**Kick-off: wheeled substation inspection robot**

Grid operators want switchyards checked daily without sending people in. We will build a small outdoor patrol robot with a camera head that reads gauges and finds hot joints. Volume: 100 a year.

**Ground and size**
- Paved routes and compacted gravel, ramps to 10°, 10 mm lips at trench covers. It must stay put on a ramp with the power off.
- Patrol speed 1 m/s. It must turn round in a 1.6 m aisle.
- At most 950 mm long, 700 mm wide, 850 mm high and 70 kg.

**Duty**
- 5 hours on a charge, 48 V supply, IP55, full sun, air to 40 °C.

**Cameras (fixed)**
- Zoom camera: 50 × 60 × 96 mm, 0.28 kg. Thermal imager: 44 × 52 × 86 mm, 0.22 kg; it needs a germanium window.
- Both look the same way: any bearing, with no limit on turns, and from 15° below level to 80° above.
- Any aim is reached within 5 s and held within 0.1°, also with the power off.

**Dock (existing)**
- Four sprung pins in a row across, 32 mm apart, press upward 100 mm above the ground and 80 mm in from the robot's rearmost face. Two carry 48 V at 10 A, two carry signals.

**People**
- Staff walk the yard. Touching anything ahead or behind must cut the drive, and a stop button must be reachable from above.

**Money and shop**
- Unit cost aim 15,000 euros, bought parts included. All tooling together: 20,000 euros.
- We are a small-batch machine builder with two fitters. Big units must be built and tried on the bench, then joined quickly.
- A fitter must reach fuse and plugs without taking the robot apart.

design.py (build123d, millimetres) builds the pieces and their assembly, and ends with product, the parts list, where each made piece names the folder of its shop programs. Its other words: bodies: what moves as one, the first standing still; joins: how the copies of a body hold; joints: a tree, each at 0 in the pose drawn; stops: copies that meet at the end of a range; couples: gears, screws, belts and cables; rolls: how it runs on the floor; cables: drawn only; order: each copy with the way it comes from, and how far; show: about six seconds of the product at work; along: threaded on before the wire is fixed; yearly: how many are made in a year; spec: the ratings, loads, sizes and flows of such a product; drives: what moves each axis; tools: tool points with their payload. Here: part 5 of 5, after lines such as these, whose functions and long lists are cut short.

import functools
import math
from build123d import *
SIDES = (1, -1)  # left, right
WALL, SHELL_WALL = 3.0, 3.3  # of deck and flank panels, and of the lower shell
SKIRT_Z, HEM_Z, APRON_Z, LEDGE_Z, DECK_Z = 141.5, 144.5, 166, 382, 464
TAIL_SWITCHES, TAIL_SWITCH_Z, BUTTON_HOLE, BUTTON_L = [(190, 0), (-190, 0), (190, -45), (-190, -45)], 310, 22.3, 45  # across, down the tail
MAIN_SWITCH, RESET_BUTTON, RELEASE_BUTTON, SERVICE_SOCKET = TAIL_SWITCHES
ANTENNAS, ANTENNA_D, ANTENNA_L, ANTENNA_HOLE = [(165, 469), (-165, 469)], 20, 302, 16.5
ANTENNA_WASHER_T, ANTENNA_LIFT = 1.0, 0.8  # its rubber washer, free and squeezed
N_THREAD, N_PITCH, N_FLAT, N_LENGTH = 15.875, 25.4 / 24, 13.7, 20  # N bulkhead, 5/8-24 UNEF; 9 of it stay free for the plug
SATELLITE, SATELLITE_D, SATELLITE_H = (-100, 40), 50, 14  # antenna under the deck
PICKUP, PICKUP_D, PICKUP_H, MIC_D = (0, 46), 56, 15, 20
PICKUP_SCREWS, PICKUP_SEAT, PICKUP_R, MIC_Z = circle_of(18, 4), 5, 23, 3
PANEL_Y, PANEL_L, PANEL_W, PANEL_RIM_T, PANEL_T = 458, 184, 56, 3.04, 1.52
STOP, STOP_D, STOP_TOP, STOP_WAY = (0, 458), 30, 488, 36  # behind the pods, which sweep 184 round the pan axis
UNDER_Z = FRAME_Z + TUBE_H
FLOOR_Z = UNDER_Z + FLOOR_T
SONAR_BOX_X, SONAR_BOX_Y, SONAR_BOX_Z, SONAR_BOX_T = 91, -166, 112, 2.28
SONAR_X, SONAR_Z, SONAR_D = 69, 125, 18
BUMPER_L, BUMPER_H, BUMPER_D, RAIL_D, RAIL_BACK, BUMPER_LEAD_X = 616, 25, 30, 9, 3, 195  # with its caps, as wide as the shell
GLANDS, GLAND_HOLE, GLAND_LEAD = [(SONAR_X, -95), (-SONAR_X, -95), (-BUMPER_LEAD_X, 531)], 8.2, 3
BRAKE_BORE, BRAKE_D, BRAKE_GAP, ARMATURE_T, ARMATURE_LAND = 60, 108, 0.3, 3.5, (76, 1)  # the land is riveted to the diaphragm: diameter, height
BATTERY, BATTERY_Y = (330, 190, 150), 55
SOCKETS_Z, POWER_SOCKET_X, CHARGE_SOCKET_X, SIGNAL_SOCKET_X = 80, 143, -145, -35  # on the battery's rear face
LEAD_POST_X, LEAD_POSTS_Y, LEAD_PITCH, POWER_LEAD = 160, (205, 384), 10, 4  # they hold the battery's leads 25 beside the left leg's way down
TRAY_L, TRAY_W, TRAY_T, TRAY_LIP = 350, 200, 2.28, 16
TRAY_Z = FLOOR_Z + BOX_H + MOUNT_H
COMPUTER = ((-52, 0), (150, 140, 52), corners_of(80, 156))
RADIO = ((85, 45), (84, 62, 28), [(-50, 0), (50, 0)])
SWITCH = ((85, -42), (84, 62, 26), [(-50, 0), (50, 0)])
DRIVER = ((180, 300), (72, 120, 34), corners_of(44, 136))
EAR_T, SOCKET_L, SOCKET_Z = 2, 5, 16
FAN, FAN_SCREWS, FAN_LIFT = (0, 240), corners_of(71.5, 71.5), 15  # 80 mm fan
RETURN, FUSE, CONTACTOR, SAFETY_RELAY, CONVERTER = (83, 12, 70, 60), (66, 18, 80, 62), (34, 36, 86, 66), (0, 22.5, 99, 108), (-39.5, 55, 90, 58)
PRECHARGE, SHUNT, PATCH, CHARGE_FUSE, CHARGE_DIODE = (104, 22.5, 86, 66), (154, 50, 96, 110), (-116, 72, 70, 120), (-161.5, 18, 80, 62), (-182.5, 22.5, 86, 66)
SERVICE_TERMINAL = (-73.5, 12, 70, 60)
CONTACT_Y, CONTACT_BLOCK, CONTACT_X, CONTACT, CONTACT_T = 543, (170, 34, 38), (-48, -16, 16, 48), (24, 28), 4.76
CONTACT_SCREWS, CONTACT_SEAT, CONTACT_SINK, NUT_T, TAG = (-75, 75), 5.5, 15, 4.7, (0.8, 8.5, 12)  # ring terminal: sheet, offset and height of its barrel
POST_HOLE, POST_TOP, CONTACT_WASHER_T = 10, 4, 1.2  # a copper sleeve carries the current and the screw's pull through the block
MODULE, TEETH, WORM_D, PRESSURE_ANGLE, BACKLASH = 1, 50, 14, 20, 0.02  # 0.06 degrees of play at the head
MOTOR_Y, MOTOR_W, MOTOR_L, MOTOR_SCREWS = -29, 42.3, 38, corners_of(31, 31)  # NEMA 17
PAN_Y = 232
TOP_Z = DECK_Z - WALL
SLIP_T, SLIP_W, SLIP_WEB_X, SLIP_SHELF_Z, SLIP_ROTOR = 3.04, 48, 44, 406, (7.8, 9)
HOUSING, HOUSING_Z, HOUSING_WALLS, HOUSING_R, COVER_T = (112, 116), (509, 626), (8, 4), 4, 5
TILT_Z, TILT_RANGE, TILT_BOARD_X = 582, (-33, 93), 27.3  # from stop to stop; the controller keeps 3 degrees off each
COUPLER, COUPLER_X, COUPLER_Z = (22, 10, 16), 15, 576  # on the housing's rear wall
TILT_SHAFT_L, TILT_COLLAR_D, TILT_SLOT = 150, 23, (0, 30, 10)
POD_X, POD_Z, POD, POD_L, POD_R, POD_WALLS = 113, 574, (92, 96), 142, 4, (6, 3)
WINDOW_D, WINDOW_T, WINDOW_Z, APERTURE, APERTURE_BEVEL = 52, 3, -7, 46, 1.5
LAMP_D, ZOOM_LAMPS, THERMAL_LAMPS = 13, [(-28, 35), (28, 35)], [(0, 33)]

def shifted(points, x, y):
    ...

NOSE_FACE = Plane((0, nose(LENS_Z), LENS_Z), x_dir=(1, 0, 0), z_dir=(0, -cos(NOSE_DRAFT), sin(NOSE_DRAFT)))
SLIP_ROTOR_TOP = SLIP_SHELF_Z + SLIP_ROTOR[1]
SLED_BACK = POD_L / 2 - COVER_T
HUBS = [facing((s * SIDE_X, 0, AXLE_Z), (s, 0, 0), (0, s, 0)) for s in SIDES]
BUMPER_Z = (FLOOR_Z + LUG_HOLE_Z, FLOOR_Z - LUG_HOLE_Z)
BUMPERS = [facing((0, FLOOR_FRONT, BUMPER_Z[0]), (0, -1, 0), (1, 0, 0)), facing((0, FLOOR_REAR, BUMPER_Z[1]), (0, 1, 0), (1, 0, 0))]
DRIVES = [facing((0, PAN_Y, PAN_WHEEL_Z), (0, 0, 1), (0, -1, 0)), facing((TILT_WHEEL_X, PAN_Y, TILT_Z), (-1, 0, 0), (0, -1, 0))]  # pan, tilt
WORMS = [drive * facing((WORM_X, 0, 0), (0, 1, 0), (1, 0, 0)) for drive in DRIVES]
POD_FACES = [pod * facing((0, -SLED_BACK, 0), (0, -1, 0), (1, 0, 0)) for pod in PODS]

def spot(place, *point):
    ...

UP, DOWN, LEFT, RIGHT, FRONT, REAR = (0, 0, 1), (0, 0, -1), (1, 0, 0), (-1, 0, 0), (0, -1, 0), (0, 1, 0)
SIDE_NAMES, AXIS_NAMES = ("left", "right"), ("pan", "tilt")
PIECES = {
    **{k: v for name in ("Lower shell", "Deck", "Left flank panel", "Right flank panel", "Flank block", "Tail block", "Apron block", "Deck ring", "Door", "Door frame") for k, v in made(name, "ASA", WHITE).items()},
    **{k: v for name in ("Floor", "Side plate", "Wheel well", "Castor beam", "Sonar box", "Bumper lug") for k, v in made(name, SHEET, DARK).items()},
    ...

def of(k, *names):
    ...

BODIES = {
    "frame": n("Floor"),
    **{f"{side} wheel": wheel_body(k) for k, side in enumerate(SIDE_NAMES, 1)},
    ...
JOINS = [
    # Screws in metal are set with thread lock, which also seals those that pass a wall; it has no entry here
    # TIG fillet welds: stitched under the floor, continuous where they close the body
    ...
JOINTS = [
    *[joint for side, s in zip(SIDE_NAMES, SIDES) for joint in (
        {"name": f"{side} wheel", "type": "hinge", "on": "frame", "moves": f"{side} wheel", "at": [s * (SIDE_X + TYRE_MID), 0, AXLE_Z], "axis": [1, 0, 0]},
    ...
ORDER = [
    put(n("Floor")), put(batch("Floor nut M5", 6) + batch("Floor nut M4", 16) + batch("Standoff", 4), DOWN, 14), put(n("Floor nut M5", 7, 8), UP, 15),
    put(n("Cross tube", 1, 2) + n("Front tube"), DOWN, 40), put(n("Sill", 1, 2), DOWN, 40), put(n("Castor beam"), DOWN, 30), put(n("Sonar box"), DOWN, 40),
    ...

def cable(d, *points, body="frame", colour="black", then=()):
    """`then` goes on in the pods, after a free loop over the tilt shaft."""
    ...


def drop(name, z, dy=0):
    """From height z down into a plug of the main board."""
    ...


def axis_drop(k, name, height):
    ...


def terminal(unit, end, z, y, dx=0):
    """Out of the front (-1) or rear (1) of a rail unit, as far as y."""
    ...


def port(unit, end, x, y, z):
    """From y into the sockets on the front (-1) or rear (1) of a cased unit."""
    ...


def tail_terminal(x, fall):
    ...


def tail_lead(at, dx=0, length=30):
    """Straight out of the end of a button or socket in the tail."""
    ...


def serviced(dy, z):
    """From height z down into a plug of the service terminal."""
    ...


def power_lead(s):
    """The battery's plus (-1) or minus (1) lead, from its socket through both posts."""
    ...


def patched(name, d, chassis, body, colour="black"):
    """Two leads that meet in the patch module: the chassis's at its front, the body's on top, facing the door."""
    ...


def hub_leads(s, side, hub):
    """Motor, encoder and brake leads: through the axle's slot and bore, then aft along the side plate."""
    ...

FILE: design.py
def side_leads(s, side):
    """A driver's CAN lead and a sonar's lead."""
    x, y, low = s * SONAR_X, GLANDS[0][1], FLOOR_Z + SOCKET_Z
    return [
        cable(3, *drop(f"{side} driver", 172)[::-1], (s * 130, 396, 172), *port(DRIVER, 1, s * 169, 396, low)),
        cable(3, (x, SONAR_BOX_Y + 26, SONAR_Z), (x, y, SONAR_Z), (x, y, 166), (s * 176, y, 166), (s * 176, -50, 156), (s * 176, 178, 156), (s * 47, 178, 156), (s * 47, 260, 156), (s * 47, 292, 176), *drop(f"{side} sonar", 176)),
    ]


def camera_leads(s, socket_y):
    """From the slip ring to the coupler, and from there through the tilt shaft."""
    x, y, rear = COUPLER_X + 5 * s, PAN_Y + 1.6, PAN_Y + (HOUSING[1] - COUPLER[1]) / 2 - HOUSING_WALLS[1]
    return [cable(2.5, (2 * s, PAN_Y + 2, SLIP_ROTOR_TOP), (2 * s, PAN_Y + 2, 550), (x, rear, 560), (x, rear, COUPLER_Z), body="head"),
            cable(2.5, (x, rear, COUPLER_Z + COUPLER[2]), (x, rear, 610), (x, 262, 610), body="head",
                  then=[(x, 246, 610), (x, y, 610), (x, y, TILT_Z), (s * 83, y, TILT_Z), (s * 83, 284, TILT_Z - 4), (s * POD_X, 284, TILT_Z - 4), (s * POD_X, socket_y, TILT_Z - 4)])]


def lamp_lead(s, side, lamp, lane=0):
    """From the tilt board through the tilt shaft; a pod's second lamp takes a lane under the first."""
    x, y, z, rise = sum(TILT_SLOT[:2]) / 2 + s * (8 - 2.2 * lane), PAN_Y - 1.6, TILT_Z - lane, s * (82 + lane)
    plug, (lamp_x, lamp_z) = [(u - 0.8 * lane, v, w) for u, v, w in axis_drop(1, f"{side} lamp", 22)], shifted([lamp], s * POD_X, POD_Z)[0]
    return cable(2, *plug[::-1], (x, 258, 570), (x, 258, 603), body="head", then=[(x, y, 603), (x, y, z), (rise, y, z), (rise, y, lamp_z), (lamp_x - 2, 200, lamp_z), (lamp_x - 2, LAMP_BACK, lamp_z)])


LOW, HIGH, LAMP_BACK = FLOOR_Z + SOCKET_Z, TRAY_Z + TRAY_T + SOCKET_Z, PAN_Y - SLED_BACK + 12
BATTERY_BACK, TAG_Y, TAG_Z, SLIP_FOOT = BATTERY_Y + BATTERY[1] / 2, CONTACT_Y + TAG[1], UNDER_Z + POST_TOP + TAG[2], SLIP_SHELF_Z - 40
PACK_Z = FLOOR_Z + SOCKETS_Z

# Rails
#   48 V, 35 A peak: battery with its own 50 A fuse, 40 A fuse, main switch; through the contactor to both servo drivers; back by the return terminal.
#     The main switch's auxiliary contact closes the battery's on-off loop, so its leads are dead while the switch is off or the body is unplugged.
#     The precharge relay fills the drivers' capacitors (2.5 A) and pulls in the contactor half a second later; the shunt regulator takes what braking returns to a full battery.
#   48 V, 10 A: charging contacts or service socket, ideal diode, 15 A fuse, battery. The diode leaves pads and socket dead.
#     The socket's two leads plug into the service terminal, where both returns meet.
#   24 V, 6 A: converter to the main board, whose fuses feed computer, radio, switch, fan, cameras, safety relay and the two rails below.
#   24 V, 1 A, through the safety relay's first contact: both brakes. Through its second, 1.5 A: pan board, tilt board and the drivers' safe-torque-off inputs.
#   5 V, 1 A and 3.3 V: regulators on the main board (sonars, gate drivers, CAN) and on each axis board (encoder).
# Loads and inputs
#   Wheel motors: servo drivers, by the orange leads with the Hall wires; wheel encoders: the same drivers; drivers: CAN from the main board.
#   Wheel brakes: a MOSFET each on the main board, with a 20 V clamp that lets them close fast. Fan: a MOSFET on the main board.
#   Release button: while held, it opens both brakes past relay and controller, from the converter or from a 24 V pack at the service socket; about 40 N then push the robot.
#   Pan and tilt steppers and encoders: their axis boards, on RS-485 from the main board; the tilt board through the slip ring. Each plug of that bus has a TVS array.
#   Cameras: their own 24 V, and an Ethernet link each from its own port of the switch, through patch module and slip ring. Lamps: a MOSFET on the tilt board.
#   Nose camera, microphone and satellite antenna: the computer, through the patch module.
#   Stop button (two channels), both safety edges and reset button: the safety relay. It takes the power off all four drives (its third contact drops
#     precharge relay and contactor) and closes the brakes; computer and cameras stay on. Its signalling contact tells the main board.
#   Sonars: the main board, which allows 1.1 m/s only forward and only while both report a metre free (slowing takes up to 340, down a ramp). Else it caps the speed, so that
#     a contact stop (5 to switch the edge, 50 ms for relay and brakes, 4.4 m/s2) ends within the rubber:
#     forward 0.05 m/s, which takes 7.8 of the 9.4 that the front edge leads the apron;
#     in reverse, and at the tail in turns on the spot, where nothing looks, 0.1 m/s, which takes 11.1 of the rear edge's 21.
CABLES = [
    cable(POWER_LEAD, *power_lead(-1), (FUSE[0], 415, 190), *terminal(FUSE, -1, 176, 415)[:1], colour="red"),
    cable(POWER_LEAD, *power_lead(1), *terminal(RETURN, -1, 176, 424)[::-1]),
    cable(3, *tail_lead(MAIN_SWITCH, 0, 14), *serviced(12, 284)),
    cable(3, *terminal(SERVICE_TERMINAL, -1, 180, 432, 3), (-50, 400, 228), (SIGNAL_SOCKET_X - 5, 300, PACK_Z), (SIGNAL_SOCKET_X - 5, BATTERY_BACK + 10, PACK_Z)),
    *[cable(4, *terminal(unit, 1, z, y, dx), (x, y, z), tail_terminal(x, 0)[1], colour="red")
      for unit, z, y, dx, x in ((FUSE, 179, 541.5, 0, MAIN_SWITCH[0] + 6), (CONTACTOR, 185, 540, 9, MAIN_SWITCH[0] - 6))],
    cable(4, *terminal(CONTACTOR, -1, LOW, 416, 9), *port(DRIVER, 1, 180, 416, LOW), colour="red"),
    cable(4, *terminal(CONTACTOR, -1, LOW, 416, -9), *port(DRIVER, 1, -180, 416, LOW), colour="red"),
    cable(4, *terminal(RETURN, -1, LOW, 428), *port(DRIVER, 1, 190, 428, LOW)),
    cable(4, *terminal(RETURN, -1, LOW + 9, 422), (-190, 422, LOW + 9), *port(DRIVER, 1, -190, 385, LOW)),
    cable(4, *terminal(CONTACTOR, 1, 164, 539, -9), *terminal(CONVERTER, 1, 164, 539, 10)[::-1], colour="red"),
    cable(4, *terminal(RETURN, 1, 173, 558), *terminal(CONVERTER, 1, 173, 558, -18)[::-1]),
    cable(5, terminal(CONVERTER, -1, 174, 0, 3.5)[0], *drop("supply", 174)),
    cable(2.5, *terminal(CONTACTOR, 1, 157, 534, 9), *terminal(PRECHARGE, 1, 157, 534)[::-1], colour="red"),
    cable(2.5, *terminal(PRECHARGE, -1, 150, 426), *terminal(CONTACTOR, -1, 150, 426)[::-1], colour="red"),
    cable(3, *terminal(SHUNT, -1, 172, 408), *terminal(CONTACTOR, -1, 172, 408, 9)[::-1], colour="red"),
    cable(3, *terminal(SHUNT, 1, 151, 541, -15), *terminal(RETURN, 1, 151, 541)[::-1]),

    cable(3.5, (CONTACT_X[0], TAG_Y, TAG_Z), (CONTACT_X[0], TAG_Y, 183), *terminal(CHARGE_DIODE, 1, 183, TAG_Y, 5)[::-1], colour="red"),
    cable(3.5, *terminal(CHARGE_DIODE, 1, 174, 536, -6), *terminal(CHARGE_FUSE, 1, 174, 536, 2)[::-1], colour="red"),
    cable(3.5, *terminal(CHARGE_FUSE, -1, 180, 405), (CHARGE_SOCKET_X, 350, PACK_Z - 4), (CHARGE_SOCKET_X, BATTERY_BACK + 10, PACK_Z - 4), colour="red"),
    cable(3.5, (CONTACT_X[1], TAG_Y, TAG_Z), (CONTACT_X[1], TAG_Y, 190), (SERVICE_TERMINAL[0], TAG_Y, 190), *terminal(SERVICE_TERMINAL, 1, 177, 524)[::-1]),
    cable(3.5, *terminal(SERVICE_TERMINAL, -1, 180, 430, -3), (-90, 405, 184), (CHARGE_SOCKET_X, 375, PACK_Z + 4), (CHARGE_SOCKET_X, BATTERY_BACK + 10, PACK_Z + 4)),
    cable(3.5, *terminal(SERVICE_TERMINAL, -1, 173, 424), *terminal(CHARGE_DIODE, -1, 173, 424)[::-1], colour="red"),
    cable(3.5, *tail_lead(SERVICE_SOCKET, 0, 26), *serviced(-16, 290), colour="red"),
    cable(3.5, *tail_lead(SERVICE_SOCKET, 4, 15), *serviced(-8, 290)),
    cable(3, *tail_lead(SERVICE_SOCKET, -4, 38), (-60, 420, 310), *drop("rescue", 300)),
    cable(4, *tail_lead(RELEASE_BUTTON), *drop("release", 305)),
    *[cable(2, (x, TAG_Y, TAG_Z), (x, TAG_Y, z), (lane, TAG_Y, z), (lane, 510, z), (lane, 450, z + 80), (lane, 378 + dy, z + 80), *drop("dock", z + 80, dy))
      for x, z, lane, dy in zip(CONTACT_X[2:], (167, 163), (125, 121), (-1.2, 1.2))],
    cable(3, (SIGNAL_SOCKET_X + 5, BATTERY_BACK + 10, PACK_Z), *drop("battery", PACK_Z)),
    cable(2.5, (6, FAN[1] + 40, 174), *drop("fan", 174)),
    *[lead for s, side, hub in zip(SIDES, SIDE_NAMES, HUBS) for lead in hub_leads(s, side, hub) + side_leads(s, side)],

    cable(4, terminal(SAFETY_RELAY, -1, 185, 0)[0], *drop("safety", 185)),
    cable(3, *terminal(SAFETY_RELAY, -1, 176, 420, -8), *drop("drives", 176)),
    cable(2.5, *terminal(SAFETY_RELAY, -1, 210, 419, 6), (PRECHARGE[0] + 6, 419, 210), *terminal(PRECHARGE, -1, 184, 419, 6)[::-1]),
    cable(2.5, *terminal(PRECHARGE, -1, 166, 412, -6), *terminal(CONTACTOR, -1, 166, 412)[::-1]),
    cable(4, *terminal(SAFETY_RELAY, -1, 220, 410), (STOP[0], 410, 260), (*STOP, 320), (*STOP, DECK_Z + PANEL_RIM_T + PANEL_T - BUTTON_L), colour="yellow"),
    cable(3, *terminal(SAFETY_RELAY, 1, 199, 543), (RESET_BUTTON[0], 543, 199), *tail_terminal(RESET_BUTTON[0], 40)),
    cable(3, *terminal(SAFETY_RELAY, -1, 200, 415, -6), (-205, 415, 200), (-205, -90, 200), (-BUMPER_LEAD_X, -140, BUMPER_Z[0]), spot(BUMPERS[0], -BUMPER_LEAD_X, 0, RAIL_D - 2), colour="yellow"),
    cable(3, *terminal(SAFETY_RELAY, 1, 196, 540, -6), (*GLANDS[2], 196), (*GLANDS[2], 125), (-BUMPER_LEAD_X, 547, 125), (-BUMPER_LEAD_X, 557.5, BUMPER_Z[1]),
          spot(BUMPERS[1], -BUMPER_LEAD_X, 0, RAIL_D - 2), colour="yellow"),

    cable(5, *drop("computer", HIGH)[::-1], *port(COMPUTER, 1, -45, 200, HIGH)),
    cable(3, *drop("radio", HIGH)[::-1], *port(RADIO, 1, 60, 200, HIGH)),
    cable(3, *drop("switch", HIGH)[::-1], (35, 200, HIGH), (35, -35, HIGH), *port(SWITCH, -1, 56, -35, HIGH)),
    cable(4, *port(COMPUTER, 1, -26, 150, HIGH)[::-1], (28, 150, HIGH), (28, -43, HIGH), *port(SWITCH, -1, 70, -43, HIGH), colour="blue"),
    cable(4, *port(RADIO, 1, 112, 152, HIGH)[::-1], (140, 152, HIGH), (140, -38, HIGH), *port(SWITCH, -1, 112, -38, HIGH), colour="blue"),
    *patched("zoom camera", 4, [*port(SWITCH, -1, 98, -46, HIGH)[::-1], (148, -46, HIGH), (148, 390, HIGH - 11)], [(4, 380, 342), (4, PAN_Y, 342), (4, PAN_Y, SLIP_FOOT)], "blue"),
    *patched("thermal camera", 4, [*port(SWITCH, -1, 84, -54, HIGH)[::-1], (156, -54, HIGH), (156, 390, HIGH - 6), (-50, 390, HIGH - 6)], [(0, 370, 337), (0, PAN_Y - 6, 337), (0, PAN_Y - 6, SLIP_FOOT)], "blue"),
    *patched("microphone", 3, port(COMPUTER, 1, -62, 360, HIGH)[::-1], [(-62, 380, 400), (-62, 150, 400), (*PICKUP, 400), (*PICKUP, DECK_Z + MIC_Z)]),
    *patched("nose camera", 3, port(COMPUTER, 1, -70, 360, HIGH)[::-1], [(-150, 400, 350), (-150, -66, 350), *[spot(NOSE_FACE.location, 0, 0, z) for z in (-68, -35 - SHELL_WALL)]]),
    *patched("satellite", 3, port(COMPUTER, 1, -78, 360, HIGH)[::-1], [(-115, 150, 410), (*SATELLITE, 410), (*SATELLITE, TOP_Z - SATELLITE_H)]),
    *[lead for side, x, at in zip(SIDE_NAMES, (78, 86), ANTENNAS)
      for lead in patched(f"{side} antenna", 3, port(RADIO, 1, x, 282 + x, HIGH)[::-1], [(*at, 420), (*at, DECK_Z + ANTENNA_LIFT - N_LENGTH)])],

    cable(4, *drop("pan", 400)[::-1], *axis_drop(0, "supply", 47)),
    cable(4, *drop("head", 348)[::-1], (-4, PAN_Y, 348), (-4, PAN_Y, SLIP_FOOT)),
    cable(3, *drop("cameras", 354)[::-1], (0, PAN_Y + 6, 354), (0, PAN_Y + 6, SLIP_FOOT)),
    cable(3, *[spot(WORMS[0], x, 0, MOTOR_Y + 10 - MOTOR_L) for x in (-MOTOR_W / 2 - 4, -70)], *axis_drop(0, "motor", 24)),
    cable(2.5, *[spot(DRIVES[0], -42, 0, z) for z in (12, -12)], *axis_drop(0, "encoder", 30)),
    cable(3, (0, PAN_Y - 2, SLIP_ROTOR_TOP), (0, PAN_Y - 2, 548), *axis_drop(1, "supply", 25), body="head"),
    cable(3, *[spot(WORMS[1], x, 0, MOTOR_Y + 10 - MOTOR_L) for x in (-MOTOR_W / 2 - 4, -45)], (-16, 262, 546), *axis_drop(1, "motor", 23), body="head"),
    cable(2.5, spot(DRIVES[1], -42, 0, 12), *axis_drop(1, "encoder", 59), body="head"),
    *camera_leads(1, PAN_Y + 36), lamp_lead(1, "left", ZOOM_LAMPS[0]), lamp_lead(1, "left", ZOOM_LAMPS[1], 3),
    *camera_leads(-1, PAN_Y + 26), lamp_lead(-1, "right", THERMAL_LAMPS[0]),
]

product = {
    "name": "Wheeled substation inspection robot",
    "yearly": 100,
    "pieces": PIECES,
    "bodies": BODIES,
    "joins": JOINS,
    "joints": JOINTS,
    "stops": [*[{"joint": "tilt", "at": at, "between": ["Pod stop pin-1", f"Housing stop pin-{k}"]} for k, at in enumerate(TILT_RANGE, 1)],
              *[{"joint": f"{side} brake", "at": at, "between": of(k, "Brake disc", other)} for k, side in enumerate(SIDE_NAMES, 1) for at, other in ((0, "Brake spring"), (BRAKE_GAP, "Brake magnet"))]],
    "couples": [{"follows": f"{axis} worm", "drive": axis, "ratio": -TEETH, "between": of(k, "Worm", "Worm wheel")} for k, axis in enumerate(AXIS_NAMES, 1)],
    "drives": [
        # At 70 kg, 12 N m each climbs 12 degrees on paving, and the brakes hold 1.9 times that slope's torque. The castors lift when each wheel brakes with 26 N m, so the drivers'
        # current is limited to 18 N m in braking and reversing; the peak is for driving forward, which presses the tail down
        *[{"joint": f"{side} wheel", "by": of(k, "Wheel stator", "Magnet ring"), "rated": 12, "peak": 36, "speed": 420, "brake": True} for k, side in enumerate(SIDE_NAMES, 1)],
        # 0.22 N m running and 0.38 N m from rest, 50 to 1, a little over a fifth of it left by the worm
        *[{"joint": axis, "by": of(k, "Stepper", "Stepper shaft"), "rated": 2.5, "peak": 4, "speed": speed} for k, (axis, speed) in enumerate(zip(AXIS_NAMES, (60, 30)), 1)],
    ],
    "rolls": {"along": list(FRONT), "wheels": [[f"{side} {joint}", f"{piece}-{k}"] for k, side in enumerate(SIDE_NAMES, 1) for joint, piece in (("wheel", "Tyre"), ("castor", "Castor wheel"))]},
    "tools": [{"on": "Zoom window-1", "at": spot(POD_FACES[0], 0, WINDOW_Z, COVER_T), "payload_kg": 0}],
    "cables": CABLES,
    "order": ORDER,
    "show": [
        {"move": {"roll": 500}, "seconds": 1.5},
        {"move": {"pan": 60, "tilt": 45}, "seconds": 1.2},
        {"light": True, "seconds": 0.5},
        {"move": {"pan": -120, "tilt": 80}, "seconds": 1.6},
        {"move": {"pan": -40, "tilt": -25}, "seconds": 1.2},
        {"move": {"pan": 0, "tilt": 0, "roll": 900}, "seconds": 1.4},
    ],
    "spec": {"grams": 61000, "volts": 48, "ip": 55, "run_hours": 5},
}
